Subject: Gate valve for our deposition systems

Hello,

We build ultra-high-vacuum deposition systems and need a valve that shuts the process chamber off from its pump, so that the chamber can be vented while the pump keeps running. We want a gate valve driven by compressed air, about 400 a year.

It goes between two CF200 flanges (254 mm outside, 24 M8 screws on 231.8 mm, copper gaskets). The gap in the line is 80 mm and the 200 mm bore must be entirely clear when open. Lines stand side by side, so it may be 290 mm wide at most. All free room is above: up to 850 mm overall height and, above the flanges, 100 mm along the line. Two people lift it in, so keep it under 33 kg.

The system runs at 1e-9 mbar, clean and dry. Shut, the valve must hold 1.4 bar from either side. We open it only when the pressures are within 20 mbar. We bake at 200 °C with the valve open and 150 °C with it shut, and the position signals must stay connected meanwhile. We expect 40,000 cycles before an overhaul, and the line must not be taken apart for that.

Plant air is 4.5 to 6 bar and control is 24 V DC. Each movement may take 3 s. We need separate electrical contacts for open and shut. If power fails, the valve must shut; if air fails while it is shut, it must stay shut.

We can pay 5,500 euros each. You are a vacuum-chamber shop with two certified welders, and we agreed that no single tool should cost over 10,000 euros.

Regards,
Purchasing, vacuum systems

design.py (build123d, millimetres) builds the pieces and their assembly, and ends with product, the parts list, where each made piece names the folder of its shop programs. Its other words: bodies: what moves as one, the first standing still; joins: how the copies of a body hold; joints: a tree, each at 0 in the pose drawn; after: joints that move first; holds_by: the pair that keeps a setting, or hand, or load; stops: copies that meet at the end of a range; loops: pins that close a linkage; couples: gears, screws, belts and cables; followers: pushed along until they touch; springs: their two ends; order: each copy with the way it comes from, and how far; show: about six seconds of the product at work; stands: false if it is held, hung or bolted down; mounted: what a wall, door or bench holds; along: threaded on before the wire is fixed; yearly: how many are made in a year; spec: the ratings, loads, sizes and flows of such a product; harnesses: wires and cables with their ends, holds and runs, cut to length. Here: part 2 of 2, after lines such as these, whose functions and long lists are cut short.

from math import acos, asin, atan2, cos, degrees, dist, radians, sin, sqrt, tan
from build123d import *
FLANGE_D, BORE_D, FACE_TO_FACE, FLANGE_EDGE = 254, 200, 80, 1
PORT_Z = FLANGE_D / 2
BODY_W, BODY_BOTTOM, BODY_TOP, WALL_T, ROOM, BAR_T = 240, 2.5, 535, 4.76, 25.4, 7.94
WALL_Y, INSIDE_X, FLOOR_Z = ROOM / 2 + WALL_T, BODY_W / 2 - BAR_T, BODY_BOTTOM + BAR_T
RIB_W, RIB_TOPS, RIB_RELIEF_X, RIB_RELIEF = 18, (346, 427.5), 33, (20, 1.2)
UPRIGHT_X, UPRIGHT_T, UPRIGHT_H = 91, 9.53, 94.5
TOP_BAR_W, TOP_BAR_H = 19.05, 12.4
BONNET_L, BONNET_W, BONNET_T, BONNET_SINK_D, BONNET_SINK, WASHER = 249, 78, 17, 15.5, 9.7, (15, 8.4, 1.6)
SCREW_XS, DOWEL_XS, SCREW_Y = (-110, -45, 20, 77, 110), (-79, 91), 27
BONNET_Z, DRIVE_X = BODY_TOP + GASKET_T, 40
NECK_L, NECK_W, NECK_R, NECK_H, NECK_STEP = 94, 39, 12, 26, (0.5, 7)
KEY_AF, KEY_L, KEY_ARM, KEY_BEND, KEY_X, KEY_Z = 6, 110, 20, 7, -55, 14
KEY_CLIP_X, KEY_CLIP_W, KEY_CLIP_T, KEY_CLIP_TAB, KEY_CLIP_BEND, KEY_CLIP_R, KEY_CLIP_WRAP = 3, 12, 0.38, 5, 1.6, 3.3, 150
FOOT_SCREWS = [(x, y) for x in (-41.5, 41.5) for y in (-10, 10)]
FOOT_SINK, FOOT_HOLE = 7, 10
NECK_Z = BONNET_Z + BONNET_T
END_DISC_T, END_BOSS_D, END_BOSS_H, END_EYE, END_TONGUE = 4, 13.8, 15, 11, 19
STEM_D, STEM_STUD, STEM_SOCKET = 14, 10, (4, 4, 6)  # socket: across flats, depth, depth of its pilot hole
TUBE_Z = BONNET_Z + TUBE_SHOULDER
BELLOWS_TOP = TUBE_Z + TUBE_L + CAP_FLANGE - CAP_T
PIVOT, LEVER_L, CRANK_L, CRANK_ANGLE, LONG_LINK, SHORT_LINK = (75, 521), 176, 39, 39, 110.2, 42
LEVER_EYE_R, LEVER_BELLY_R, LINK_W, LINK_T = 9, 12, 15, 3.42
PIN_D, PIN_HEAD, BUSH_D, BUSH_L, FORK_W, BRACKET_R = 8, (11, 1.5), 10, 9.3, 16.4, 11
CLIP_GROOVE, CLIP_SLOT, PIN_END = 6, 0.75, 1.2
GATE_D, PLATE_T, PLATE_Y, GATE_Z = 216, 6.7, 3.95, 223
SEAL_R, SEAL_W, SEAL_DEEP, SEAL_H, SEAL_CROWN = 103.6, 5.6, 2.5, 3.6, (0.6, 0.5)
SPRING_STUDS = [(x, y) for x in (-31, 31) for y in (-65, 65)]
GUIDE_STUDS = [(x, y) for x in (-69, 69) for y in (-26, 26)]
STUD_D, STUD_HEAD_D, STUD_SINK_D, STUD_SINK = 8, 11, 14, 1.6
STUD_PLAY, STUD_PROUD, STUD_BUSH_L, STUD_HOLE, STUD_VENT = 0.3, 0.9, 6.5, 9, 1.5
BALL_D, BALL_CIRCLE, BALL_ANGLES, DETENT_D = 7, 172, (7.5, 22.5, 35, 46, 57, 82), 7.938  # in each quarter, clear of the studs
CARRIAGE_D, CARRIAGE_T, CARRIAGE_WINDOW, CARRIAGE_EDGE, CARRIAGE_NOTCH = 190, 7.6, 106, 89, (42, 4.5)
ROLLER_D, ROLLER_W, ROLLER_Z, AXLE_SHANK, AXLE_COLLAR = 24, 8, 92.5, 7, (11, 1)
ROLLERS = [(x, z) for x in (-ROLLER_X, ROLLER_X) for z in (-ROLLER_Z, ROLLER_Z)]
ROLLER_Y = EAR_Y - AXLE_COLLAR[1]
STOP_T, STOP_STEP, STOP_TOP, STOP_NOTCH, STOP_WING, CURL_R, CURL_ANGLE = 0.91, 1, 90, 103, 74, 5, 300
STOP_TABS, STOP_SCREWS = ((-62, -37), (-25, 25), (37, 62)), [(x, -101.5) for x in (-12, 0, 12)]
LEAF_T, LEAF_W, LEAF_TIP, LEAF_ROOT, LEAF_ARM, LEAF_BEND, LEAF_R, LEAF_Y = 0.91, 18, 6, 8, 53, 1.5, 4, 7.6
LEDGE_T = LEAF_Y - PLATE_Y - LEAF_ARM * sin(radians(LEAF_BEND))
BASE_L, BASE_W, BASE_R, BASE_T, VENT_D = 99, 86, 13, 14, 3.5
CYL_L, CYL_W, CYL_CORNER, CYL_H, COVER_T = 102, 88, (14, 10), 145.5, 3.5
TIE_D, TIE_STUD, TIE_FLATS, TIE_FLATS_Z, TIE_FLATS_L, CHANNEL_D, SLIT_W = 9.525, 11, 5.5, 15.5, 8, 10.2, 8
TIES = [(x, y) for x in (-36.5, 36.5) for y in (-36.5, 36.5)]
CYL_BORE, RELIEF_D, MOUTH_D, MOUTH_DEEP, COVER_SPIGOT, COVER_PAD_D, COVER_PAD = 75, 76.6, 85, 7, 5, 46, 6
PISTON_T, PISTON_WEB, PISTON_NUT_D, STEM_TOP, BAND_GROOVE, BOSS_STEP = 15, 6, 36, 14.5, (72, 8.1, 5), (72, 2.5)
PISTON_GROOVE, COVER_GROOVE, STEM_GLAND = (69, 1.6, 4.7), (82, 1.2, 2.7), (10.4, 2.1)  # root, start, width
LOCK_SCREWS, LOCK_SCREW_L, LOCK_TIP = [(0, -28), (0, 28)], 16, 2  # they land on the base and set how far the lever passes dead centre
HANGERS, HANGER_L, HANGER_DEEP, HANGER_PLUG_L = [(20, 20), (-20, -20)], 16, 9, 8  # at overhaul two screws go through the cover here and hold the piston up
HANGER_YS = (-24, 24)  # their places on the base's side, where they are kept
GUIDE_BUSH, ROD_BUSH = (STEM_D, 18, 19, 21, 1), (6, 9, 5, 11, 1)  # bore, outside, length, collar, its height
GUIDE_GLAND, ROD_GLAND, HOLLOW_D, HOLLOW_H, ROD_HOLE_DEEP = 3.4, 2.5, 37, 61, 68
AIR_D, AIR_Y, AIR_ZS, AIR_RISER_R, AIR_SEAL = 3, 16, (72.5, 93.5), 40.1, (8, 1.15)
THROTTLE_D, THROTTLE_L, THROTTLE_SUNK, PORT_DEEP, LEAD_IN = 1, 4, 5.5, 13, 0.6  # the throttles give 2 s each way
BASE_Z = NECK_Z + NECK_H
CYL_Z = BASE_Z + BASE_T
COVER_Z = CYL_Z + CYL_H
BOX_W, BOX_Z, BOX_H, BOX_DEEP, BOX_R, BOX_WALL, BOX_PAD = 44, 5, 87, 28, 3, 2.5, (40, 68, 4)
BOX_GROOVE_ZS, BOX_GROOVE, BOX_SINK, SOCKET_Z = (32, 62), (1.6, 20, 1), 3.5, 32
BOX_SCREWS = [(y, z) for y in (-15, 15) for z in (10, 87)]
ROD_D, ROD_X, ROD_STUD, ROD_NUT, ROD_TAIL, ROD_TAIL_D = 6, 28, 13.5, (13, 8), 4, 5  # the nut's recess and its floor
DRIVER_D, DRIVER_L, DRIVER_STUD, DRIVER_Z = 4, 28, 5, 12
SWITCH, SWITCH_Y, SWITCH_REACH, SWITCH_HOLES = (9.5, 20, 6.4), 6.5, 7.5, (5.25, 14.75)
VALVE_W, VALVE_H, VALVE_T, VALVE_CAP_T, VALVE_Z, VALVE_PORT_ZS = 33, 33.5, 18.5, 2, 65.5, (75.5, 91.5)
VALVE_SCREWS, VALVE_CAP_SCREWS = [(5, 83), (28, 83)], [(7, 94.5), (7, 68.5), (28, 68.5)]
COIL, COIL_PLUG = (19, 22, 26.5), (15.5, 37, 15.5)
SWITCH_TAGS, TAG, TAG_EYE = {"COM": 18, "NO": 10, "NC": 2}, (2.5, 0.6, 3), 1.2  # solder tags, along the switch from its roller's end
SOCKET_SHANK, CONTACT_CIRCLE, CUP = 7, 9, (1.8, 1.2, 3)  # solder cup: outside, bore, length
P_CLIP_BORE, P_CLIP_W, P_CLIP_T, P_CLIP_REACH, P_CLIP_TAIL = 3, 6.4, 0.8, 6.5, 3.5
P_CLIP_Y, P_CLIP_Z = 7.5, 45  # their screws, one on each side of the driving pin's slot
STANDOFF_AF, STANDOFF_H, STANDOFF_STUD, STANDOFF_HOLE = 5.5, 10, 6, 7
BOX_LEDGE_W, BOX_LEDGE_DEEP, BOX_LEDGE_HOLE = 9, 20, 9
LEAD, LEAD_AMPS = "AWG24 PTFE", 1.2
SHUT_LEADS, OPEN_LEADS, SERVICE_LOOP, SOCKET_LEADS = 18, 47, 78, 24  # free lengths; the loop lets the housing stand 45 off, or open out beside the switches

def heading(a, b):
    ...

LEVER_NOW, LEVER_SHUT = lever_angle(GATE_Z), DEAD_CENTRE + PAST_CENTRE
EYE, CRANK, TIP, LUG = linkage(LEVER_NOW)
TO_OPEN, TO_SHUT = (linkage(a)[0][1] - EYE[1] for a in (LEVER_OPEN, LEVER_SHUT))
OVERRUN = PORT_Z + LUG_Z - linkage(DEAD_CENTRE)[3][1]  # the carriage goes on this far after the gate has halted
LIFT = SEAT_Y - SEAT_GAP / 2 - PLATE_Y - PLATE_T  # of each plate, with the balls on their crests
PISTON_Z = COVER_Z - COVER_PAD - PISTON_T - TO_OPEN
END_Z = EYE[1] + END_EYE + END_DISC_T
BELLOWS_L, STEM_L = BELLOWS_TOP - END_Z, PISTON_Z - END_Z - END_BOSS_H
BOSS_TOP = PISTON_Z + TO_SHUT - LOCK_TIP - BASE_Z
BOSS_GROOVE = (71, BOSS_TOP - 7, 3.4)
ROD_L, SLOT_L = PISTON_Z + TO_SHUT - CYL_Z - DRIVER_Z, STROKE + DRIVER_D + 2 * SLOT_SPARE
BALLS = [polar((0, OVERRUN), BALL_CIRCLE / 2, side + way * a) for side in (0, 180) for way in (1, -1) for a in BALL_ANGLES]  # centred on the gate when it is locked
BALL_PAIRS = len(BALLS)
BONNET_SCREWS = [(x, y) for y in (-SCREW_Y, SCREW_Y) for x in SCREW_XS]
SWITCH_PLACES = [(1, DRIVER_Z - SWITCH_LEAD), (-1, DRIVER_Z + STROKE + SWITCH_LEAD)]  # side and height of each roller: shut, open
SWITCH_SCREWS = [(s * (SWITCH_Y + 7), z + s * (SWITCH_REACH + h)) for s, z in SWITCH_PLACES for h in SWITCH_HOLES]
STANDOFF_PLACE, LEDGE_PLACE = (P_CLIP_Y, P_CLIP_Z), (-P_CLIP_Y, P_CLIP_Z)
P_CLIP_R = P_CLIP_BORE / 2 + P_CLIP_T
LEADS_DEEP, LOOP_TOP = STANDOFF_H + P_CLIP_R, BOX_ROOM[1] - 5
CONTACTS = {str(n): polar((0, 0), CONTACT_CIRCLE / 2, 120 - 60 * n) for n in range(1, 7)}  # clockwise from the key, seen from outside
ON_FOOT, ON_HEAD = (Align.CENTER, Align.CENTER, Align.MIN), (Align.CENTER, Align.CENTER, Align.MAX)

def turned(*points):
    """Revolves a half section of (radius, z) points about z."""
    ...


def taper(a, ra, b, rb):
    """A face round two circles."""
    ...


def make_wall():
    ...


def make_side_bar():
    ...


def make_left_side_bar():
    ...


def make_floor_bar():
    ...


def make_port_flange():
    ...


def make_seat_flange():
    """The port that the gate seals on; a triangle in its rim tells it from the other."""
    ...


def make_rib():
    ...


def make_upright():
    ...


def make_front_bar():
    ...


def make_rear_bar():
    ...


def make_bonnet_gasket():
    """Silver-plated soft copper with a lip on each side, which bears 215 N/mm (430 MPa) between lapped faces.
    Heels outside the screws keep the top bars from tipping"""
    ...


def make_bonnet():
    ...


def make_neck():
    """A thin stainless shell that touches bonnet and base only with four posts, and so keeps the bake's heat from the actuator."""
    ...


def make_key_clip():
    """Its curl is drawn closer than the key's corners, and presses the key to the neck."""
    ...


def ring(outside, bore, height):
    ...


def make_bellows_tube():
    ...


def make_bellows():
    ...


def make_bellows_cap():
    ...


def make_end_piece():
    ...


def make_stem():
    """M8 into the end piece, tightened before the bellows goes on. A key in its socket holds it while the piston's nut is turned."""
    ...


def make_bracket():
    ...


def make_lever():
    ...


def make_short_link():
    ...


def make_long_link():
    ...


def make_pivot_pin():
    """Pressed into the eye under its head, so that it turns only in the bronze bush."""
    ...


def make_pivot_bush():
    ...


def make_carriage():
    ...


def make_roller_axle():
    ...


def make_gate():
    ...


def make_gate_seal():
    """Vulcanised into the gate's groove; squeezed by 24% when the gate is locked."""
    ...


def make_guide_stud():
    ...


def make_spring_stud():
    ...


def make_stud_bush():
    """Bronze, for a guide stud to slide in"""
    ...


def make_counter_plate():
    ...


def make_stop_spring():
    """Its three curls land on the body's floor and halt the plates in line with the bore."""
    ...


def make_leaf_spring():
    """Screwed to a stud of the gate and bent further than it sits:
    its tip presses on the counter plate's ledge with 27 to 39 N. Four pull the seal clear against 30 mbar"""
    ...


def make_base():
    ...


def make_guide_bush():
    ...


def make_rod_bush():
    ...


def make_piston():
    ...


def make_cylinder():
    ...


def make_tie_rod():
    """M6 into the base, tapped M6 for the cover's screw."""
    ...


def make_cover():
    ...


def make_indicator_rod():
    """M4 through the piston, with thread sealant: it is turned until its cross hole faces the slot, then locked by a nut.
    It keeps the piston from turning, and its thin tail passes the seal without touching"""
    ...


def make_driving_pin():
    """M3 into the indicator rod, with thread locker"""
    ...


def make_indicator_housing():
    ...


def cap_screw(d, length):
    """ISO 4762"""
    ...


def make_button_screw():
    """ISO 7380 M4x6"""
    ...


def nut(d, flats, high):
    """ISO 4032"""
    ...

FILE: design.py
def make_lock_screw():
    """ISO 4026 M6, set with thread locker, which also seals it."""
    with BuildPart() as screw:
        add(turned((0, -LOCK_SCREW_L), (2.4, -LOCK_SCREW_L), (3, 0.6 - LOCK_SCREW_L), (3, 0), (0, 0)))
        with BuildSketch():
            RegularPolygon(1.5, 6, major_radius=False)
        extrude(amount=-3.5, mode=Mode.SUBTRACT)
    return screw.part


def make_hanger_plug():
    """ISO 4026 M8, set with thread sealant. It comes out only while the valve is open, with no air above the piston."""
    with BuildPart() as plug:
        add(turned((0, -HANGER_PLUG_L), (3.2, -HANGER_PLUG_L), (4, 0.8 - HANGER_PLUG_L), (4, 0), (0, 0)))
        with BuildSketch():
            RegularPolygon(2, 6, major_radius=False)
        extrude(amount=-4, mode=Mode.SUBTRACT)
    return plug.part


def make_bonnet_key():
    """It stays with the valve: its stub arm reaches the four bonnet screws under the actuator."""
    half = KEY_AF / 2
    with BuildPart() as key:
        with BuildLine():
            FilletPolyline((KEY_L - half, 0), (0, 0), (0, KEY_ARM - half), radius=KEY_BEND)
        with BuildSketch(Plane.YZ.offset(KEY_L - half)):
            RegularPolygon(half, 6, major_radius=False, rotation=90)
        sweep()
    return key.part


def make_clip():
    """DIN 6799 6"""
    with BuildPart() as clip:
        add(ring(12, CLIP_GROOVE, 0.7))
        Box(6, 5.3, 2, align=(Align.MIN, Align.CENTER, Align.CENTER), mode=Mode.SUBTRACT)
    return clip.part


def o_ring(bore, cord):
    with BuildPart() as body:
        Torus((bore + cord) / 2, cord / 2)
    return body.part


def make_guide_band():
    with BuildPart() as band:
        add(ring(CYL_BORE - 0.08, BAND_GROOVE[0], BAND_GROOVE[2] - 0.1))
        Box(2, CYL_BORE, CYL_BORE, align=(Align.CENTER, Align.MIN, Align.CENTER), mode=Mode.SUBTRACT)
    return band.part


def make_throttle():
    """Orifice screw M5, set with thread sealant."""
    with BuildPart() as throttle:
        add(ring(5, THROTTLE_D, THROTTLE_L))
        with BuildSketch(Plane.XY.offset(THROTTLE_L)):
            RegularPolygon(1.25, 6, major_radius=False)
        extrude(amount=-2, mode=Mode.SUBTRACT)
    return throttle.part


def make_ball():
    with BuildPart() as ball:
        Sphere(BALL_D / 2)
    return ball.part


SWITCH_HINGE = (SWITCH_Y, SWITCH_REACH + SWITCH[1] - 2)
SWITCH_TERMINALS = {tag: (SWITCH_Y + SWITCH[0] + TAG[0] / 2, SWITCH_REACH + at, SWITCH[2] / 2) for tag, at in SWITCH_TAGS.items()}


def make_switch():
    with BuildPart() as switch:
        with Locations((SWITCH_Y, SWITCH_REACH)):
            Box(*SWITCH, align=Align.MIN)
        with Locations(*SWITCH_TERMINALS.values()):
            Box(*TAG)
            Cylinder(TAG_EYE / 2, TAG[1], rotation=(90, 0, 0), mode=Mode.SUBTRACT)
        with Locations(*[(SWITCH_Y + 7, SWITCH_REACH + h) for h in SWITCH_HOLES]):
            Hole(1.15)
        with Locations(SWITCH_HINGE):
            Hole(1.03)
    return switch.part


def make_switch_lever():
    roller = (SWITCH_Y - 4.3, 0)  # the driving pin lifts it by 1.5
    with BuildPart() as lever:
        with BuildSketch(Plane.XY.offset(1.2)):
            add(taper(roller, 0.2, (SWITCH_HINGE[0] - 0.6, SWITCH_HINGE[1]), 0.25))
            for centre, radius in ((roller, 2.4), (SWITCH_HINGE, 1)):
                with Locations(centre):
                    Circle(radius)
        extrude(amount=4)
    return lever.part


def make_socket():
    """Round panel socket, set with primer and thread locker for plastics, so that the plug's ring can't turn it and twist the leads."""
    with BuildPart() as socket:
        add(turned((0, -SOCKET_SHANK), (8, -SOCKET_SHANK), (8, 0), (13.5, 0), (13.5, 6), (9, 6), (9, 14), (0, 14)))
        with Locations(*[(x, y, -SOCKET_SHANK - CUP[2]) for x, y in [(0, 0), *CONTACTS.values()]]):
            add(ring(*CUP))
    return socket.part


def make_plug():
    return turned((9, 6), (13.5, 6), (13.5, 19), (11, 23), (11, 49), (9.5, 58), (7, 69), (3.5, 69), (3.5, 60), (0, 60), (0, 14), (9, 14))


def make_cable_clip():
    """P-clip, as its screw draws it shut round the sleeved leads"""
    with BuildPart() as clip:
        with BuildSketch(Plane.XZ):
            with Locations((-P_CLIP_TAIL, 0)):
                Rectangle(P_CLIP_TAIL + P_CLIP_REACH, 2 * P_CLIP_T, align=Align.MIN)
            with Locations((P_CLIP_REACH, P_CLIP_R)):
                Circle(P_CLIP_R)
                Circle(P_CLIP_BORE / 2, mode=Mode.SUBTRACT)
        extrude(amount=P_CLIP_W / 2, both=True)
        Hole(1.7)
    return clip.part


def make_standoff():
    """M3 at both ends; it holds the leads above the tip of the driving pin"""
    with BuildPart() as standoff:
        with BuildSketch():
            RegularPolygon(STANDOFF_AF / 2, 6, major_radius=False)
        extrude(amount=STANDOFF_H)
        Cylinder(1.5, STANDOFF_STUD, align=ON_HEAD)
        with Locations((0, 0, STANDOFF_H)):
            Hole(1.5, STANDOFF_HOLE)
    return standoff.part


def make_solenoid_valve():
    with BuildPart() as valve:
        with Locations((AIR_Y, VALVE_Z)):
            Box(VALVE_W, VALVE_H, VALVE_T, align=(Align.CENTER, Align.MIN, Align.MIN))
        for port, air in zip(VALVE_PORT_ZS, AIR_ZS):
            with Locations(Plane.YZ.offset(AIR_Y - VALVE_W / 2) * Pos(port, VALVE_T / 2)):  # G1/8
                Hole(4.85, VALVE_W / 2 + AIR_D)
            with Locations((AIR_Y, air)):
                Hole(AIR_D / 2, VALVE_T / 2)
        with Locations(*VALVE_SCREWS):
            Hole(1.65)
        with Locations(*[(y, z, VALVE_T) for y, z in VALVE_CAP_SCREWS]):  # M3
            Hole(1.5, 3.8)
    return valve.part


def make_valve_cap():
    with BuildPart() as cap:
        with Locations((AIR_Y, VALVE_Z, VALVE_T)):
            Box(VALVE_W, VALVE_H, VALVE_CAP_T, align=(Align.CENTER, Align.MIN, Align.MIN))
        with Locations(*VALVE_SCREWS, *VALVE_CAP_SCREWS):
            Hole(1.65)
    return cap.part


def make_solenoid_coil():
    """With its plug and cable gland."""
    (deep, wide, high), (plug_t, plug_l, plug_h) = COIL, COIL_PLUG
    front, middle = AIR_Y - wide / 2 - plug_l, VALVE_Z - high + 1.5 + plug_h / 2
    with BuildPart() as coil:
        with Locations((AIR_Y, VALVE_Z, 0.5)):
            Box(wide, high, deep, align=(Align.CENTER, Align.MAX, Align.MIN))
        chamfer(coil.edges().filter_by(Axis.Z).group_by(Axis.Y)[0], 1.5)
        with Locations((front, middle, 1)):
            Box(plug_l, plug_h, plug_t, align=(Align.MIN, Align.CENTER, Align.MIN))
        with Locations((front + plug_h / 2, middle, 1 + plug_t)):
            add(turned((0, 0), (7, 0), (7, 11), (5, 11), (5, 13), (6.5, 13), (6.5, 17), (5.5, 18.5), (3.2, 18.5), (3.2, 8), (0, 8)))
        with Locations(Plane.YZ.offset(front) * Pos(middle, 1 + plug_t / 2)):  # recess of the plug's screw
            Hole(2.5, 3)
    return coil.part


# ---------------------------------------------------------------- places
def front(x, y, z, angle=0):
    """A piece's z toward the viewer, its y up."""
    return Pos(x, y, z) * Rot(90, 0, 0) * Rot(0, 0, angle)


def rear(x, y, z, angle=0):
    return Pos(x, y, z) * Rot(0, 0, 180) * front(0, 0, 0, angle)


def drive(z, x=0, y=0):
    return Pos(DRIVE_X + x, y, z)


LEFT_FACE = drive(CYL_Z, -CYL_L / 2) * Rot(0, 0, -90) * Rot(90, 0, 0)
RIGHT_FACE = drive(CYL_Z, CYL_L / 2) * Rot(0, 0, 90) * Rot(90, 0, 0)
SWITCH_AT = [LEFT_FACE * Pos(0, z) * Rot(0, 0, 90 - 90 * s) for s, z in SWITCH_PLACES]
SOCKET_AT = LEFT_FACE * Pos(0, SOCKET_Z, BOX_DEEP + BOX_PAD[2])
STANDOFF_AT = LEFT_FACE * Pos(*STANDOFF_PLACE)
P_CLIP_AT = [STANDOFF_AT * Pos(0, 0, STANDOFF_H), LEFT_FACE * Pos(*LEDGE_PLACE, BOX_LEDGE_DEEP) * Rot(0, 180, 0)]
LEAF_AT = [rear(x, LEAF_Y, GATE_Z + z, 0 if z > 0 else 180) for x, z in SPRING_STUDS]
ROLLER_AT = [front(x, ROLLER_Y, GATE_Z + z) for x, z in ROLLERS]
PINS = [EYE, CRANK, PIVOT, TIP, LUG]

if __name__ == "__main__":
    wall, rib, upright, washer, stud_bush, lock_screw = make_wall(), make_rib(), make_upright(), ring(*WASHER), make_stud_bush(), make_lock_screw()
    short_link, long_link, pin, bush, clip = make_short_link(), make_long_link(), make_pivot_pin(), make_pivot_bush(), make_clip()
    axle, ball, leaf, button, tie_rod = make_roller_axle(), make_ball(), make_leaf_spring(), make_button_screw(), make_tie_rod()
    spring_stud, guide_stud, switch, switch_lever, cable_clip = make_spring_stud(), make_guide_stud(), make_switch(), make_switch_lever(), make_cable_clip()
    inner_ring, outer_ring, port_seal = ring(13, PIN_D, ROLLER_W), ring(ROLLER_D, 13.06, ROLLER_W), o_ring(5, 1.5)
    dowel = turned((0, 0), (2.4, 0), (3, 0.6), (3, 15.4), (2.4, 16), (0, 16))
    hanger_plug, hanger_screw = make_hanger_plug(), cap_screw(6, HANGER_L)
    m8x20, m6x12, m5x40, m3x30, m3x25, m3x8, m3x5, m2x10 = (cap_screw(*s) for s in ((8, 20), (6, 12), (5, 40), (3, 30), (3, 25), (3, 8), (3, 5), (2, 10)))
    stud_y, boss_z, link_ys = STUD_SINK - PLATE_Y - PLATE_T, BASE_Z + BOSS_TOP, (LINK_T - FORK_W / 2, FORK_W / 2)
    assembly = Compound(children=[
        *[at * wall for at in (front(0, -ROOM / 2, PORT_Z), rear(0, ROOM / 2, PORT_Z))],  # Wall
        Pos(INSIDE_X, 0, BODY_BOTTOM) * make_side_bar(),  # Side bar-1
        Pos(-INSIDE_X, 0, BODY_BOTTOM) * make_left_side_bar(),  # Left side bar-1
        Pos(0, 0, BODY_BOTTOM) * make_floor_bar(),  # Floor bar-1
        front(0, -FACE_TO_FACE / 2, PORT_Z) * make_seat_flange(),  # Seat flange-1
        rear(0, FACE_TO_FACE / 2, PORT_Z) * make_port_flange(),  # Port flange-1
        *[Rot(0, 0, a) * Pos(0, WALL_Y, z - BAR_T) * rib for a in (180, 0) for z in RIB_TOPS],  # Rib
        *[Pos(s * UPRIGHT_X - UPRIGHT_T / 2, t * (WALL_Y + RIB_W / 2), RIB_TOPS[1] + UPRIGHT_H / 2) * Rot(0, 0, 90) * Rot(90, 0, 0) * upright for t in (-1, 1) for s in (-1, 1)],  # Upright
        Pos(0, -WALL_Y - TOP_BAR_W / 2, BODY_TOP) * make_front_bar(),  # Front bar-1
        Pos(0, WALL_Y + TOP_BAR_W / 2, BODY_TOP) * make_rear_bar(),  # Rear bar-1
        *[Pos(x, WALL_Y + TOP_BAR_W / 2, BODY_TOP - 8) * dowel for x in DOWEL_XS],  # Locating pin
        Pos(0, 0, BODY_TOP) * make_bonnet_gasket(),  # Bonnet gasket-1
        Pos(0, 0, NECK_Z) * make_bonnet(),  # Bonnet-1
        *[Pos(x, y, NECK_Z - BONNET_SINK) * washer for x, y in BONNET_SCREWS],  # Bonnet washer
        *[Pos(x, y, NECK_Z - BONNET_SINK + WASHER[2]) * m8x20 for x, y in BONNET_SCREWS],  # Bonnet screw
        drive(NECK_Z) * make_neck(),  # Neck-1
        front(DRIVE_X + KEY_CLIP_X, NECK_STEP[0] - NECK_W / 2, NECK_Z + KEY_Z + KEY_CLIP_R + KEY_CLIP_T + KEY_CLIP_BEND) * make_key_clip(),  # Key clip-1
        drive(NECK_Z + KEY_Z, KEY_X, -(NECK_W + KEY_AF) / 2) * make_bonnet_key(),  # Bonnet key-1
        drive(TUBE_Z) * make_bellows_tube(),  # Bellows tube-1
        drive(BELLOWS_TOP) * make_bellows_cap(),  # Bellows cap-1
        drive(END_Z) * make_bellows(),  # Bellows-1
        drive(END_Z) * make_end_piece(),  # End piece-1
        drive(END_Z + END_BOSS_H) * make_stem(),  # Stem-1
        front(PIVOT[0], 0, PIVOT[1]) * make_bracket(),  # Bracket-1
        front(PIVOT[0], BAR_T / 2, PIVOT[1], LEVER_NOW) * make_lever(),  # Lever-1
        *[front(EYE[0], y, EYE[1], heading(EYE, CRANK)) * short_link for y in link_ys],  # Short link
        *[front(TIP[0], y, TIP[1], heading(TIP, LUG)) * long_link for y in link_ys],  # Long link
        *[front(x, BUSH_L / 2, z) * bush for x, z in PINS],  # Pivot bush
        *[front(x, FORK_W / 2, z) * pin for x, z in PINS],  # Pivot pin
        *[front(x, -FORK_W / 2 - 0.125, z, 90) * clip for x, z in PINS],  # Pin clip
        front(0, CARRIAGE_T / 2, GATE_Z) * make_carriage(),  # Carriage-1
        *[at * Pos(0, 0, -AXLE_COLLAR[1]) * axle for at in ROLLER_AT],  # Roller axle
        *[at * inner_ring for at in ROLLER_AT],  # Roller inner ring
        *[at * outer_ring for at in ROLLER_AT],  # Roller
        *[at * Pos(0, 0, ROLLER_W + 0.025) * Rot(0, 0, 90) * clip for at in ROLLER_AT],  # Roller clip
        *[Pos(x, s * BALL_D / 2, GATE_Z + z) * ball for s in (-1, 1) for x, z in BALLS],  # Ball
        front(0, -PLATE_Y, GATE_Z) * make_gate(),  # Gate-1
        front(0, SEAL_DEEP - PLATE_Y - PLATE_T, GATE_Z) * make_gate_seal(),  # Gate seal-1
        *[front(x, stud_y, GATE_Z + z) * spring_stud for x, z in SPRING_STUDS],  # Spring stud
        *[front(x, stud_y, GATE_Z + z) * guide_stud for x, z in GUIDE_STUDS],  # Guide stud
        rear(0, PLATE_Y, GATE_Z) * make_counter_plate(),  # Counter plate-1
        *[rear(x, PLATE_Y + (PLATE_T - STUD_BUSH_L) / 2, GATE_Z + z) * stud_bush for x, z in GUIDE_STUDS],  # Stud bush
        front(0, PLATE_Y + STOP_STEP, GATE_Z) * make_stop_spring(),  # Stop spring-1
        *[front(x, PLATE_Y + STOP_STEP - STOP_T, GATE_Z + z) * button for x, z in STOP_SCREWS],  # Stop screw
        *[at * leaf for at in LEAF_AT],  # Leaf spring
        *[at * Pos(0, 0, LEAF_T) * button for at in LEAF_AT],  # Leaf screw
        drive(BASE_Z) * make_base(),  # Base-1
        *[drive(CYL_Z - FOOT_SINK, x, y) * m5x40 for x, y in FOOT_SCREWS],  # Base screw
        drive(BASE_Z + BOSS_GROOVE[1] + BOSS_GROOVE[2] / 2) * o_ring(BOSS_GROOVE[0], 2.5),  # Base seal-1
        drive(boss_z) * make_guide_bush(),  # Guide bush-1
        drive(boss_z - GUIDE_BUSH[2] - GUIDE_GLAND + 1.25) * o_ring(STEM_D, 2.5),  # Stem seal-1
        drive(boss_z, -ROD_X) * make_rod_bush(),  # Rod bush-1
        drive(boss_z - ROD_BUSH[2] - ROD_GLAND + 0.9, -ROD_X) * o_ring(ROD_D, 1.8),  # Rod seal-1
        drive(PISTON_Z) * make_piston(),  # Piston-1
        drive(PISTON_Z + PISTON_GROOVE[1] + PISTON_GROOVE[2] / 2) * o_ring(PISTON_GROOVE[0], 3.5),  # Piston seal-1
        drive(PISTON_Z + BAND_GROOVE[1] + 0.05) * make_guide_band(),  # Guide band-1
        drive(PISTON_Z + STEM_GLAND[1] - 0.75) * o_ring(8, 1.5),  # Hub seal-1
        drive(PISTON_Z + PISTON_WEB) * nut(8, 13, 6.8),  # Piston nut-1
        *[drive(PISTON_Z + LOCK_SCREW_L - LOCK_TIP, x, y) * lock_screw for x, y in LOCK_SCREWS],  # Lock screw
        drive(CYL_Z) * make_cylinder(),  # Cylinder-1
        *[drive(CYL_Z, *tie) * Rot(0, 0, heading((0, 0), tie)) * tie_rod for tie in TIES],  # Tie rod
        drive(COVER_Z) * make_cover(),  # Cover-1
        drive(COVER_Z - COVER_GROOVE[1] - COVER_GROOVE[2] / 2) * o_ring(COVER_GROOVE[0], 2),  # Cover seal-1
        *[drive(COVER_Z + COVER_T, *tie) * m6x12 for tie in TIES],  # Cover screw
        *[drive(COVER_Z + COVER_T, x, y) * hanger_plug for x, y in HANGERS],  # Hanger plug
        *[drive(BASE_Z + BASE_T / 2, BASE_L / 2, y) * Rot(0, 90, 0) * hanger_screw for y in HANGER_YS],  # Hanger screw
        drive(PISTON_Z, -ROD_X) * make_indicator_rod(),  # Indicator rod-1
        drive(PISTON_Z + ROD_NUT[1], -ROD_X) * nut(4, 7, 3.2),  # Rod nut-1
        drive(PISTON_Z - ROD_L, -ROD_X - ROD_TAIL_D / 2) * Rot(0, -90, 0) * make_driving_pin(),  # Driving pin-1
        *[at * switch for at in SWITCH_AT],  # Switch
        *[at * switch_lever for at in SWITCH_AT],  # Switch lever
        *[LEFT_FACE * Pos(y, z, SWITCH[2]) * m2x10 for y, z in SWITCH_SCREWS],  # Switch screw
        STANDOFF_AT * make_standoff(),  # Standoff-1
        *[at * cable_clip for at in P_CLIP_AT],  # Cable clip
        *[at * Pos(0, 0, 2 * P_CLIP_T) * m3x8 for at in P_CLIP_AT],  # Clip screw
        LEFT_FACE * make_indicator_housing(),  # Indicator housing-1
        *[LEFT_FACE * Pos(y, z, BOX_DEEP - BOX_SINK) * m3x30 for y, z in BOX_SCREWS],  # Housing screw
        SOCKET_AT * make_socket(),  # Socket-1
        SOCKET_AT * make_plug(),  # Plug-1
        *[RIGHT_FACE * Pos(AIR_Y, z, -THROTTLE_SUNK - THROTTLE_L) * make_throttle() for z in AIR_ZS],  # Throttle
        *[RIGHT_FACE * Pos(AIR_Y, z, 0.75 - AIR_SEAL[1]) * port_seal for z in AIR_ZS],  # Port seal
        RIGHT_FACE * make_solenoid_valve(),  # Solenoid valve-1
        RIGHT_FACE * make_valve_cap(),  # Valve cap-1
        RIGHT_FACE * make_solenoid_coil(),  # Solenoid coil-1
        *[RIGHT_FACE * Pos(y, z, VALVE_T + VALVE_CAP_T) * m3x25 for y, z in VALVE_SCREWS],  # Valve screw
        *[RIGHT_FACE * Pos(y, z, VALVE_T + VALVE_CAP_T) * m3x5 for y, z in VALVE_CAP_SCREWS],  # Cap screw
    ])


# ---------------------------------------------------------------- product
def copies(name, *numbers):
    """One number: so many copies; several: those."""
    return [f"{name}-{n}" for n in (range(1, numbers[0] + 1) if len(numbers) == 1 else numbers)]


def made(material, finish, *names):
    return {name: {"folder": name.lower().replace(" ", "_"), "material": material, "finish": finish} for name in names}


def thread(male, d, pitch, start, end):
    return {"male": male, "d": d, "pitch": pitch, "from": start, "to": end}


def spot(place, *point):
    return list((place * Pos(*point)).position)


def put(names, way=None, travel=30, **more):
    return {"put": [names] if isinstance(names, str) else names, **({"from": way, "travel": travel} if way else {}), **more}


def group(name, *steps):
    return {"group": name, "steps": list(steps)}


def soldered(copy, place, out, pins, **more):
    """A harness's end on tags or cups, whose places are given in that copy's frame."""
    middle = [sum(values) / len(pins) for values in zip(*pins.values())]
    return {"on": copy, "by": "solder", "at": spot(place, *middle), "out": out, "pins": {pin: spot(place, *at) for pin, at in pins.items()}, **more}


def hinge(name, on, moves, at, **more):
    return {"name": name, "type": "hinge", "on": on, "moves": moves, "at": [at[0], 0, at[1]], "axis": FRONT, **more}


UP, DOWN, FRONT, BACK, LEFT, RIGHT = [0, 0, 1], [0, 0, -1], [0, -1, 0], [0, 1, 0], [-1, 0, 0], [1, 0, 0]
STEEL = {"material": "stainless steel 316", "finish": "stainless steel"}
BEARING = "ball bearing 628, 8 x 24 x 8, stainless"
SOLENOID = "solenoid valve 4/2-way G1/8, 24 V 2.5 W, with coil and plug"
MICROSWITCH, CONNECTOR = "microswitch with roller lever and solder tags 50 V 1.2 A", "round connector 7-pole, panel socket with solder cups and cable plug"
pieces = {
    **made("stainless steel 304", "stainless steel", "Wall", "Side bar", "Left side bar", "Floor bar", "Seat flange", "Port flange", "Rib", "Upright", "Front bar",
           "Rear bar", "Bonnet", "Neck", "Bellows tube", "Stem", "Tie rod", "Indicator rod", "Driving pin"),
    **made("stainless steel 316L", "stainless steel", "Bellows", "Bellows cap", "End piece", "Bracket", "Lever", "Short link", "Long link", "Pivot pin", "Carriage",
           "Roller axle", "Gate", "Spring stud", "Guide stud", "Counter plate"),
    **made("stainless spring steel 301", "stainless steel", "Stop spring", "Leaf spring", "Key clip"),
    **made("phosphor bronze", "bronze", "Pivot bush", "Stud bush", "Guide bush", "Rod bush"),
    **made("aluminium 6061-T6", "aluminium", "Base", "Piston", "Cover"),
    **made("aluminium 6063-T6", "#4a4a4a anodised aluminium", "Cylinder"),
    **made("copper OFHC", "silver", "Bonnet gasket"),
    **made("rubber FKM", "black rubber", "Gate seal"),
    **made("acetal (POM)", "black plastic", "Indicator housing"),
    **{name: {"bought": size, **STEEL} for name, size in {
        "Locating pin": "ISO2338 6x16", "Bonnet screw": "ISO4762 M8x20", "Base screw": "ISO4762 M5x40", "Cover screw": "ISO4762 M6x12", "Housing screw": "ISO4762 M3x30",
        "Valve screw": "ISO4762 M3x25", "Cap screw": "ISO4762 M3x5", "Switch screw": "ISO4762 M2x10", "Piston nut": "ISO4032 M8", "Pin clip": "DIN6799 6",
        "Roller clip": "DIN6799 6", "Stop screw": "ISO7380 M4x6", "Leaf screw": "ISO7380 M4x6", "Rod nut": "ISO4032 M4", "Clip screw": "ISO4762 M3x8",
        "Hanger plug": f"ISO4026 M8x{HANGER_PLUG_L}", "Hanger screw": f"ISO4762 M6x{HANGER_L}",
        "Lock screw": f"ISO4026 M6x{LOCK_SCREW_L}"}.items()},  # bonnet screws: A4-100 at 22 kN
    "Bonnet washer": {"bought": "washer ISO 7092 8, 300 HV", "grams": 1.5, **STEEL},
    "Bonnet key": {"bought": "hexagon key 6 mm with stub arm, 110 x 20", "material": "alloy steel 42CrMo4", "finish": "chrome", "grams": 30},
    **{name: {"bought": size, "material": "stainless steel 440C", "finish": "stainless steel"} for name, size in {
        "Ball": f"BALL {BALL_D}", "Roller": BEARING, "Roller inner ring": BEARING}.items()},  # run dry
    **{name: {"bought": f"ORING {size}", "material": "rubber FKM"} for name, size in {
        "Base seal": "71x2.5", "Stem seal": "14x2.5", "Rod seal": "6x1.8", "Piston seal": "69x3.5", "Hub seal": "8x1.5", "Cover seal": "82x2", "Port seal": "5x1.5"}.items()},
    "Guide band": {"bought": "piston guide band, slit, 75 x 72 x 4.9", "material": "PTFE", "finish": "grey plastic", "grams": 5},
    "Throttle": {"bought": "orifice screw M5 x 4, bore 1", "grams": 0.5, "threads": [thread(True, 5, 0.8, [0, 0, 0], [0, 0, THROTTLE_L])], **STEEL},
    "Switch": {"bought": MICROSWITCH, "finish": "black plastic", "grams": 2},
    "Switch lever": {"bought": MICROSWITCH, "finish": "stainless steel", "grams": 0.3},
    "Socket": {"bought": CONNECTOR, "finish": "black plastic", "grams": 12, "threads": [thread(True, 16, 1.5, [0, 0, 0], [0, 0, -SOCKET_SHANK]), thread(True, 18, 0.75, [0, 0, 6], [0, 0, 14])]},
    "Plug": {"bought": CONNECTOR, "finish": "black plastic", "grams": 25, "threads": [thread(False, 18, 0.75, [0, 0, 6], [0, 0, 14])]},

    "Cable clip": {"bought": f"P-clip {P_CLIP_BORE} x {P_CLIP_W} for M3, nylon", "material": "PA6", "finish": "white plastic", "grams": 0.2},
    "Standoff": {"bought": f"hexagon spacer M3 x {STANDOFF_H}, male and female", "grams": 2, **STEEL,
                 "threads": [thread(True, 3, 0.5, [0, 0, 0], [0, 0, -STANDOFF_STUD]), thread(False, 3, 0.5, [0, 0, STANDOFF_H], [0, 0, STANDOFF_H - STANDOFF_HOLE])]},
    "Solenoid valve": {"bought": SOLENOID, "material": "aluminium 6061-T6", "finish": "#5b8f96 paint", "grams": 50,
                       "threads": [thread(False, 3, 0.5, [y, z, VALVE_T], [y, z, VALVE_T - 3.8]) for y, z in VALVE_CAP_SCREWS]},
    "Valve cap": {"bought": SOLENOID, "finish": "black plastic", "grams": 4},
    "Solenoid coil": {"bought": SOLENOID, "finish": "black plastic", "grams": 70},
}
pieces["Leaf spring"]["flexible"] = pieces["Key clip"]["flexible"] = pieces["Guide band"]["flexible"] = True
for name, threads in {
    "Stem": [thread(True, 8, 1.25, [0, 0, -2], [0, 0, -STEM_STUD]), thread(True, 8, 1.25, [0, 0, STEM_L + PISTON_WEB - 2.5], [0, 0, STEM_L + STEM_TOP])],
    "End piece": [thread(False, 8, 1.25, [0, 0, END_BOSS_H], [0, 0, END_BOSS_H - STEM_STUD - 2])],
    "Tie rod": [thread(True, 6, 1, [0, 0, -2], [0, 0, -TIE_STUD]), thread(False, 6, 1, [0, 0, CYL_H - 0.5], [0, 0, CYL_H - 12])],
    "Base": [thread(False, 6, 1, [x, y, BASE_T], [x, y, 0]) for x, y in TIES],
    "Piston": [thread(False, 4, 0.7, [-ROD_X, 0, 0], [-ROD_X, 0, ROD_NUT[1]]), *[thread(False, 6, 1, [x, y, 0], [x, y, PISTON_T]) for x, y in LOCK_SCREWS],
               *[thread(False, 6, 1, [x, y, PISTON_T], [x, y, PISTON_T - HANGER_DEEP + 1]) for x, y in HANGERS]],
    "Cover": [thread(False, 8, 1.25, [x, y, COVER_T], [x, y, -COVER_SPIGOT]) for x, y in HANGERS],
    "Indicator rod": [thread(True, 4, 0.7, [0, 0, -0.5], [0, 0, ROD_STUD]), thread(False, 3, 0.5, [-ROD_TAIL_D / 2, 0, -ROD_L], [ROD_TAIL_D / 2, 0, -ROD_L])],
    "Driving pin": [thread(True, 3, 0.5, [0, 0, -1.5], [0, 0, -DRIVER_STUD])],
}.items():
    pieces[name]["threads"] = threads

# It stays shut without air, past dead centre. Only air holds it open: as on all valves of this type, the gate's place is undefined if the air fails then.
OPEN, SHUT = -TO_OPEN, -TO_SHUT
SIDE_BARS, FLANGES = ["Side bar-1", "Left side bar-1"], ["Seat flange-1", "Port flange-1"]
product = {
    "name": "UHV gate valve DN 200 CF with pneumatic actuator",
    "yearly": 400,
    "pieces": pieces,
    "bodies": {
        "frame": ["Wall-1"],
        "stem": ["Stem-1", "End piece-1", "Bellows-1", "Pivot bush-1", "Piston-1", "Piston seal-1", "Guide band-1", "Hub seal-1", "Piston nut-1", *copies("Lock screw", 2),
                 "Indicator rod-1", "Rod nut-1", "Driving pin-1"],
        "short links": [*copies("Short link", 2), *copies("Pivot pin", 1, 2), *copies("Pin clip", 1, 2)],
        "lever": ["Lever-1", *copies("Pivot bush", 2, 3, 4)],
        "long links": [*copies("Long link", 2), *copies("Pivot pin", 4, 5), *copies("Pin clip", 4, 5)],
        # the balls roll in the carriage's retainers
        "carriage": ["Carriage-1", "Pivot bush-5", *copies("Roller axle", 4), *copies("Roller inner ring", 4), *copies("Roller clip", 4), *copies("Ball", 2 * BALL_PAIRS)],
        "plates": copies("Leaf spring", 4),
        "counter plate": ["Counter plate-1", *copies("Stud bush", 4), "Stop spring-1", *copies("Stop screw", 3)],
        "gate": ["Gate-1", "Gate seal-1", *copies("Spring stud", 4), *copies("Guide stud", 4), *copies("Leaf screw", 4)],
        **{f"roller {n}": [f"Roller-{n}"] for n in (1, 2, 3, 4)},
        **{f"switch lever {n}": [f"Switch lever-{n}"] for n in (1, 2)},
    },
    "joins": [
        # TIG welds, stitched on ribs and uprights, and unbroken on the vacuum side where they seal. The rear wall closes the box: it is
        # plasma-welded from outside, right through to the bars' rebates, under purge. Seams in the gasket face go 3 deep, and are lapped with it.
        *[[f"Wall-{n}", other, "weld"] for n, bar in ((1, "Front bar-1"), (2, "Rear bar-1"))
          for other in (FLANGES[n - 1], *SIDE_BARS, "Floor bar-1", bar, *copies("Rib", 2 * n - 1, 2 * n), *copies("Upright", 2 * n - 1, 2 * n))],
        *[["Floor bar-1", bar, "weld"] for bar in SIDE_BARS],
        *[["Bonnet-1", other, "weld"] for other in ("Bellows tube-1", "Bracket-1")],  # from below; the bracket along its flanks only, so that its foot vents
        ["Key clip-1", "Neck-1", "weld"], ["Bonnet key-1", "Key clip-1", "clamp"],  # two spot welds
        ["Bellows cap-1", "Bellows tube-1", "weld"], ["Bellows-1", "End piece-1", "weld"],  # the bellows is laser-welded to both lips; the one on the cap is listed under springs
        *[["Gate-1", stud_copy, "weld"] for stud_copy in copies("Spring stud", 4) + copies("Guide stud", 4)],
        ["Gate seal-1", "Gate-1", "overmould"],
        *[[dowel_copy, "Rear bar-1", "press"] for dowel_copy in copies("Locating pin", 2)],
        *[[f"Pivot bush-{n}", seat, "press"] for n, seat in enumerate(("End piece-1", "Lever-1", "Lever-1", "Lever-1", "Carriage-1"), 1)],
        *[[f"Pivot pin-{n}", eye, "press"] for n, eye in enumerate(("Short link-2", "Short link-2", "Bracket-1", "Long link-2", "Long link-2"), 1)],
        *[[f"Roller axle-{n}", "Carriage-1", "press"] for n in (1, 2, 3, 4)],
        *[[bush_copy, "Counter plate-1", "press"] for bush_copy in copies("Stud bush", 4)],
        ["Guide bush-1", "Base-1", "press"], ["Rod bush-1", "Base-1", "press"],
        *[[f"{screw}-{n}", seat, "glue"] for screw, seat in (("Throttle", "Cylinder-1"), ("Lock screw", "Piston-1"), ("Hanger plug", "Cover-1")) for n in (1, 2)],  # thread locker
    ],
    "joints": [
        {"name": "stroke", "type": "slide", "on": "frame", "moves": "stem", "at": [DRIVE_X, 0, PISTON_Z], "axis": DOWN, "range": [OPEN, SHUT], "holds_by": "load"},
        hinge("eye", "stem", "short links", EYE),
        hinge("lever", "frame", "lever", PIVOT),
        hinge("knee", "lever", "long links", TIP),
        {"name": "travel", "type": "slide", "on": "frame", "moves": "carriage", "at": [0, 0, GATE_Z], "axis": DOWN},
        {"name": "lock", "type": "slide", "on": "carriage", "moves": "plates", "at": [0, 0, GATE_Z], "axis": UP, "range": [0, OVERRUN]},
        {"name": "brace", "type": "slide", "on": "plates", "moves": "counter plate", "at": [0, PLATE_Y, GATE_Z], "axis": BACK, "range": [0, LIFT]},
        {"name": "spread", "type": "slide", "on": "plates", "moves": "gate", "at": [0, -PLATE_Y, GATE_Z], "axis": FRONT, "range": [0, LIFT]},
        *[hinge(f"roller {n}", "carriage", f"roller {n}", (x, GATE_Z + z)) for n, (x, z) in enumerate(ROLLERS, 1)],
        *[{"name": f"switch {n}", "type": "hinge", "on": "frame", "moves": f"switch lever {n}", "at": spot(at, *SWITCH_HINGE, 3), "axis": LEFT, "range": [0, 4.5]} for n, at in enumerate(SWITCH_AT, 1)],
    ],
    "loops": [
        {"between": ["short links", "lever"], "at": [CRANK[0], 0, CRANK[1]], "axis": FRONT},
        {"between": ["long links", "carriage"], "at": [LUG[0], 0, LUG[1]], "axis": FRONT},
    ],
    "stops": [{"joint": "stroke", "at": OPEN, "between": ["Piston-1", "Cover-1"]}, {"joint": "stroke", "at": SHUT, "between": ["Lock screw-1", "Base-1"]}],
    # a roller runs on its track only while the long links push the carriage to its side
    "couples": [{"follows": f"roller {n}", "drive": "travel", "between": [f"Roller-{n}", SIDE_BARS[x < 0]], "friction": True} for n, (x, _) in enumerate(ROLLERS, 1)],
    "followers": [
        {"joint": "lock", "between": ["Stop spring-1", "Floor bar-1"], "toward": -1},
        {"joint": "brace", "between": ["Counter plate-1", f"Ball-{BALL_PAIRS + 1}"], "toward": -1},
        {"joint": "spread", "between": ["Gate-1", "Ball-1"], "toward": -1},
        *[{"joint": f"switch {n}", "between": [f"Switch lever-{n}", "Driving pin-1"], "toward": -1} for n in (1, 2)],
    ],
    "springs": [
        {"copy": "Bellows-1", "from": ["stem", [DRIVE_X, 0, END_Z]], "to": ["frame", [DRIVE_X, 0, BELLOWS_TOP]]},
        *[{"copy": f"Leaf spring-{n}", "from": ["gate", spot(at, 0, 0, 0)], "to": ["counter plate", spot(at, 0, -LEAF_ROOT - LEAF_ARM, LEDGE_T + PLATE_Y - LEAF_Y)]} for n, at in enumerate(LEAF_AT, 1)],
    ],
    # The user wires the two plugs, which come without cables: the coil's to 24 V, the indicator's to the control. Contacts 3, 4 and earth stay free.
    "harnesses": [{
        "name": "Indicator", "after": "Socket-1",  # the leads come soldered to the socket, and turn freely with it as it is screwed in
        "ends": {
            "socket": soldered("Socket-1", SOCKET_AT * Pos(0, 0, -SOCKET_SHANK - CUP[2]), RIGHT, {pin: CONTACTS[pin] for pin in "1256"}),
            **{end: soldered(f"Switch-{n}", at * Pos(0, 0, TAG[2] / 2), LEFT, {tag: SWITCH_TERMINALS[tag] for tag in ("COM", "NO")}, after="Clip screw-1")
               for n, (end, at) in enumerate(zip(("shut", "open"), SWITCH_AT), 1)}},
        "holds": {hold: {"by": f"Cable clip-{n}", "at": spot(at, P_CLIP_REACH, 0, P_CLIP_R), "along": UP, "after": f"Clip screw-{n}"}
                  for n, (hold, at) in enumerate(zip(("standoff", "ledge"), P_CLIP_AT), 1)},
        "runs": [
            ["socket", SOCKET_LEADS, spot(LEFT_FACE, -P_CLIP_Y, SOCKET_Z + 2, BOX_LEDGE_DEEP - P_CLIP_R), "ledge"],
            {"via": ["ledge", SERVICE_LOOP, spot(LEFT_FACE, 0, LOOP_TOP, LEADS_DEEP + 2), "standoff"], "cover": "sleeve"},
            ["standoff", SHUT_LEADS, "shut"],
            {"via": ["standoff", OPEN_LEADS, *[spot(LEFT_FACE, s * P_CLIP_Y, SOCKET_Z + 3, LEADS_DEEP) for s in (1, -1)], "open"], "cover": "sleeve", "dressed": True}],  # bridges the driving pin's way
        "wires": [[net, f"socket.{pin}", tag, f"{LEAD} {colour}", LEAD_AMPS] for net, pin, tag, colour in (
            ("OPEN_COM", 1, "open.COM", "white"), ("OPEN_NO", 2, "open.NO", "brown"), ("SHUT_NO", 5, "shut.NO", "grey"), ("SHUT_COM", 6, "shut.COM", "pink"))],
    }],
    "order": [
        group("rear panel", put("Wall-2"), put("Port flange-1", BACK)),
        put("Wall-1"), put("Seat flange-1", FRONT), put("Floor bar-1", BACK), put(SIDE_BARS, BACK), put("@rear panel", BACK),
        put(["Front bar-1", "Rib-1", "Rib-2"], FRONT), put(copies("Upright", 1, 2), FRONT),
        put(["Rear bar-1", "Rib-3", "Rib-4"], BACK), put(copies("Upright", 3, 4), BACK),
        put(copies("Locating pin", 2), UP), put("Bonnet gasket-1", UP),
        group("bellows", put("End piece-1"), put("Stem-1", UP), put("Bellows-1", UP, 140), put("Bellows cap-1", UP, 100), put("Pivot bush-1", FRONT),
              put("Short link-1", FRONT), put("Short link-2", BACK), put("Pivot pin-1", BACK), put("Pin clip-1", DOWN, 10)),
        group("lever", put("Lever-1"), put(copies("Pivot bush", 2, 3, 4), FRONT)),
        group("carriage", put("Carriage-1"), put(["Pivot bush-5", *copies("Roller axle", 4)], FRONT),
              *[put([f"Roller inner ring-{n}", f"Roller-{n}"], FRONT) for n in (1, 2, 3, 4)], put(copies("Roller clip", 4), DOWN, 15)),
        group("counter plate", put("Counter plate-1"), put(copies("Stud bush", 4), BACK), put("Stop spring-1", FRONT), put(copies("Stop screw", 3), FRONT)),
        group("gate", put("Gate-1"), put(copies("Spring stud", 4) + copies("Guide stud", 4), FRONT), put("Gate seal-1", FRONT), put("@carriage", BACK),
              put(copies("Ball", BALL_PAIRS), BACK), put(copies("Ball", 2 * BALL_PAIRS)[BALL_PAIRS:], BACK), put("@counter plate", BACK),
              put(copies("Leaf spring", 4), BACK), put(copies("Leaf screw", 4), BACK)),
        group("bonnet", put("Bonnet-1"), put("Bellows tube-1", UP), put("Bracket-1", DOWN), put("@bellows", UP, 140),
              put("@lever", DOWN, 50), put(copies("Pivot pin", 2, 3), BACK), put("Long link-1", FRONT), put("Long link-2", BACK), put("Pivot pin-4", BACK),
              put("@gate", DOWN, 50), put("Pivot pin-5", BACK), put(copies("Pin clip", 2, 3, 4, 5), DOWN, 10)),
        put("@bonnet", UP, 460), put(copies("Bonnet washer", 10), UP, 180), put(copies("Bonnet screw", 10), UP, 190),
        group("neck", put("Neck-1"), put("Key clip-1", FRONT)), put("@neck", UP, 170),
        group("base", put("Base-1"), put(["Stem seal-1", "Rod seal-1", "Base seal-1"], UP, 40), put(["Guide bush-1", "Rod bush-1"], UP, 40),
              put(copies("Hanger screw", 2), RIGHT)),
        put("@base", UP, 150), put(copies("Base screw", 4), UP, 130), put(copies("Tie rod", 4), UP), put("Cylinder-1", UP, 160), put("Hub seal-1", UP, 60),
        group("piston", put("Piston-1"), put("Piston seal-1", DOWN), put("Guide band-1", UP), put("Indicator rod-1", DOWN), put(copies("Lock screw", 2), UP)),
        put("@piston", UP, 140), put("Piston nut-1", UP, 60), put("Driving pin-1", LEFT, 40), put("Rod nut-1", UP, 60),
        group("cover", put("Cover-1"), put("Cover seal-1", DOWN), put(copies("Hanger plug", 2), UP)),
        put("@cover", UP), put(copies("Cover screw", 4), UP),
        *[put([f"Switch-{n}", f"Switch lever-{n}"], LEFT) for n in (1, 2)], put(copies("Switch screw", 4), LEFT),
        group("indicator", put("Indicator housing-1"), put("Socket-1", LEFT), put("Cable clip-2", RIGHT), put("Clip screw-2", RIGHT, 40)),
        put("Standoff-1", LEFT), put("Cable clip-1", LEFT), put("Clip screw-1", LEFT),
        put("@indicator", LEFT), put(copies("Housing screw", 4), LEFT, 40), put("Plug-1", LEFT),
        group("solenoid", put("Solenoid valve-1"), put("Solenoid coil-1", DOWN), put("Valve cap-1", RIGHT), put(copies("Cap screw", 3), RIGHT)),
        put(copies("Throttle", 2), RIGHT), put(copies("Port seal", 2), RIGHT), put("@solenoid", RIGHT), put(copies("Valve screw", 2), RIGHT), put("Bonnet key-1", LEFT, 120),
    ],
    "show": [{"move": {"stroke": OPEN}, "seconds": 1.5}, {"move": {"stroke": SHUT}, "seconds": 3}, {"move": {"stroke": 0}, "seconds": 1.5}],
    "stands": False,
    "mounted": FLANGES,
    "spec": {
        "mates": [["Seat flange-1", "CF200 flange", [0, -FACE_TO_FACE / 2, PORT_Z], FRONT], ["Port flange-1", "CF200 flange", [0, FACE_TO_FACE / 2, PORT_Z], BACK]],
        "vacuum": ["Wall-1", "Wall-2", *SIDE_BARS, "Floor bar-1", "Front bar-1", "Rear bar-1", *FLANGES, "Bonnet-1", "Bellows tube-1", "Bellows-1"],
        "wetted": ["Bonnet gasket-1", "Gate-1", "Gate seal-1", "Counter plate-1", "Carriage-1", "Lever-1", "End piece-1", "Bellows cap-1"],
        "mbar": 1e-10, "bake_c": 250, "bar": 1.6, "volts": 24, "watts": 2.5, "grams": 29000,  # bake: the open body, shut 200; the barrel then nears 80, which the indicator bears; the solenoid valve (50) is piped apart
        "flows": [
            {"of": "vacuum", "bar": 1.6, "in": [0, -35, PORT_Z], "out": [0, 35, PORT_Z], "open": {"stroke": OPEN}, "shut": {"stroke": SHUT}, "bore": BORE_D},
            *[{"of": "air", "bar": 7, "in": spot(RIGHT_FACE, 3, port, VALVE_T / 2), "out": [DRIVE_X + 30, 0, z], "bore": THROTTLE_D}
              for port, z in zip(VALVE_PORT_ZS, (BASE_Z + BOSS_TOP + 5, COVER_Z - MOUTH_DEEP - 5))]],
        "work": [{"drive": "stroke", "by": "fluid", "out": "travel", "travel": 220, "rated": 1750}],
        "loads": [{"in": "Cylinder-1", "bar": 7}, {"in": "Wall-1", "bar": 1}],
    },
}
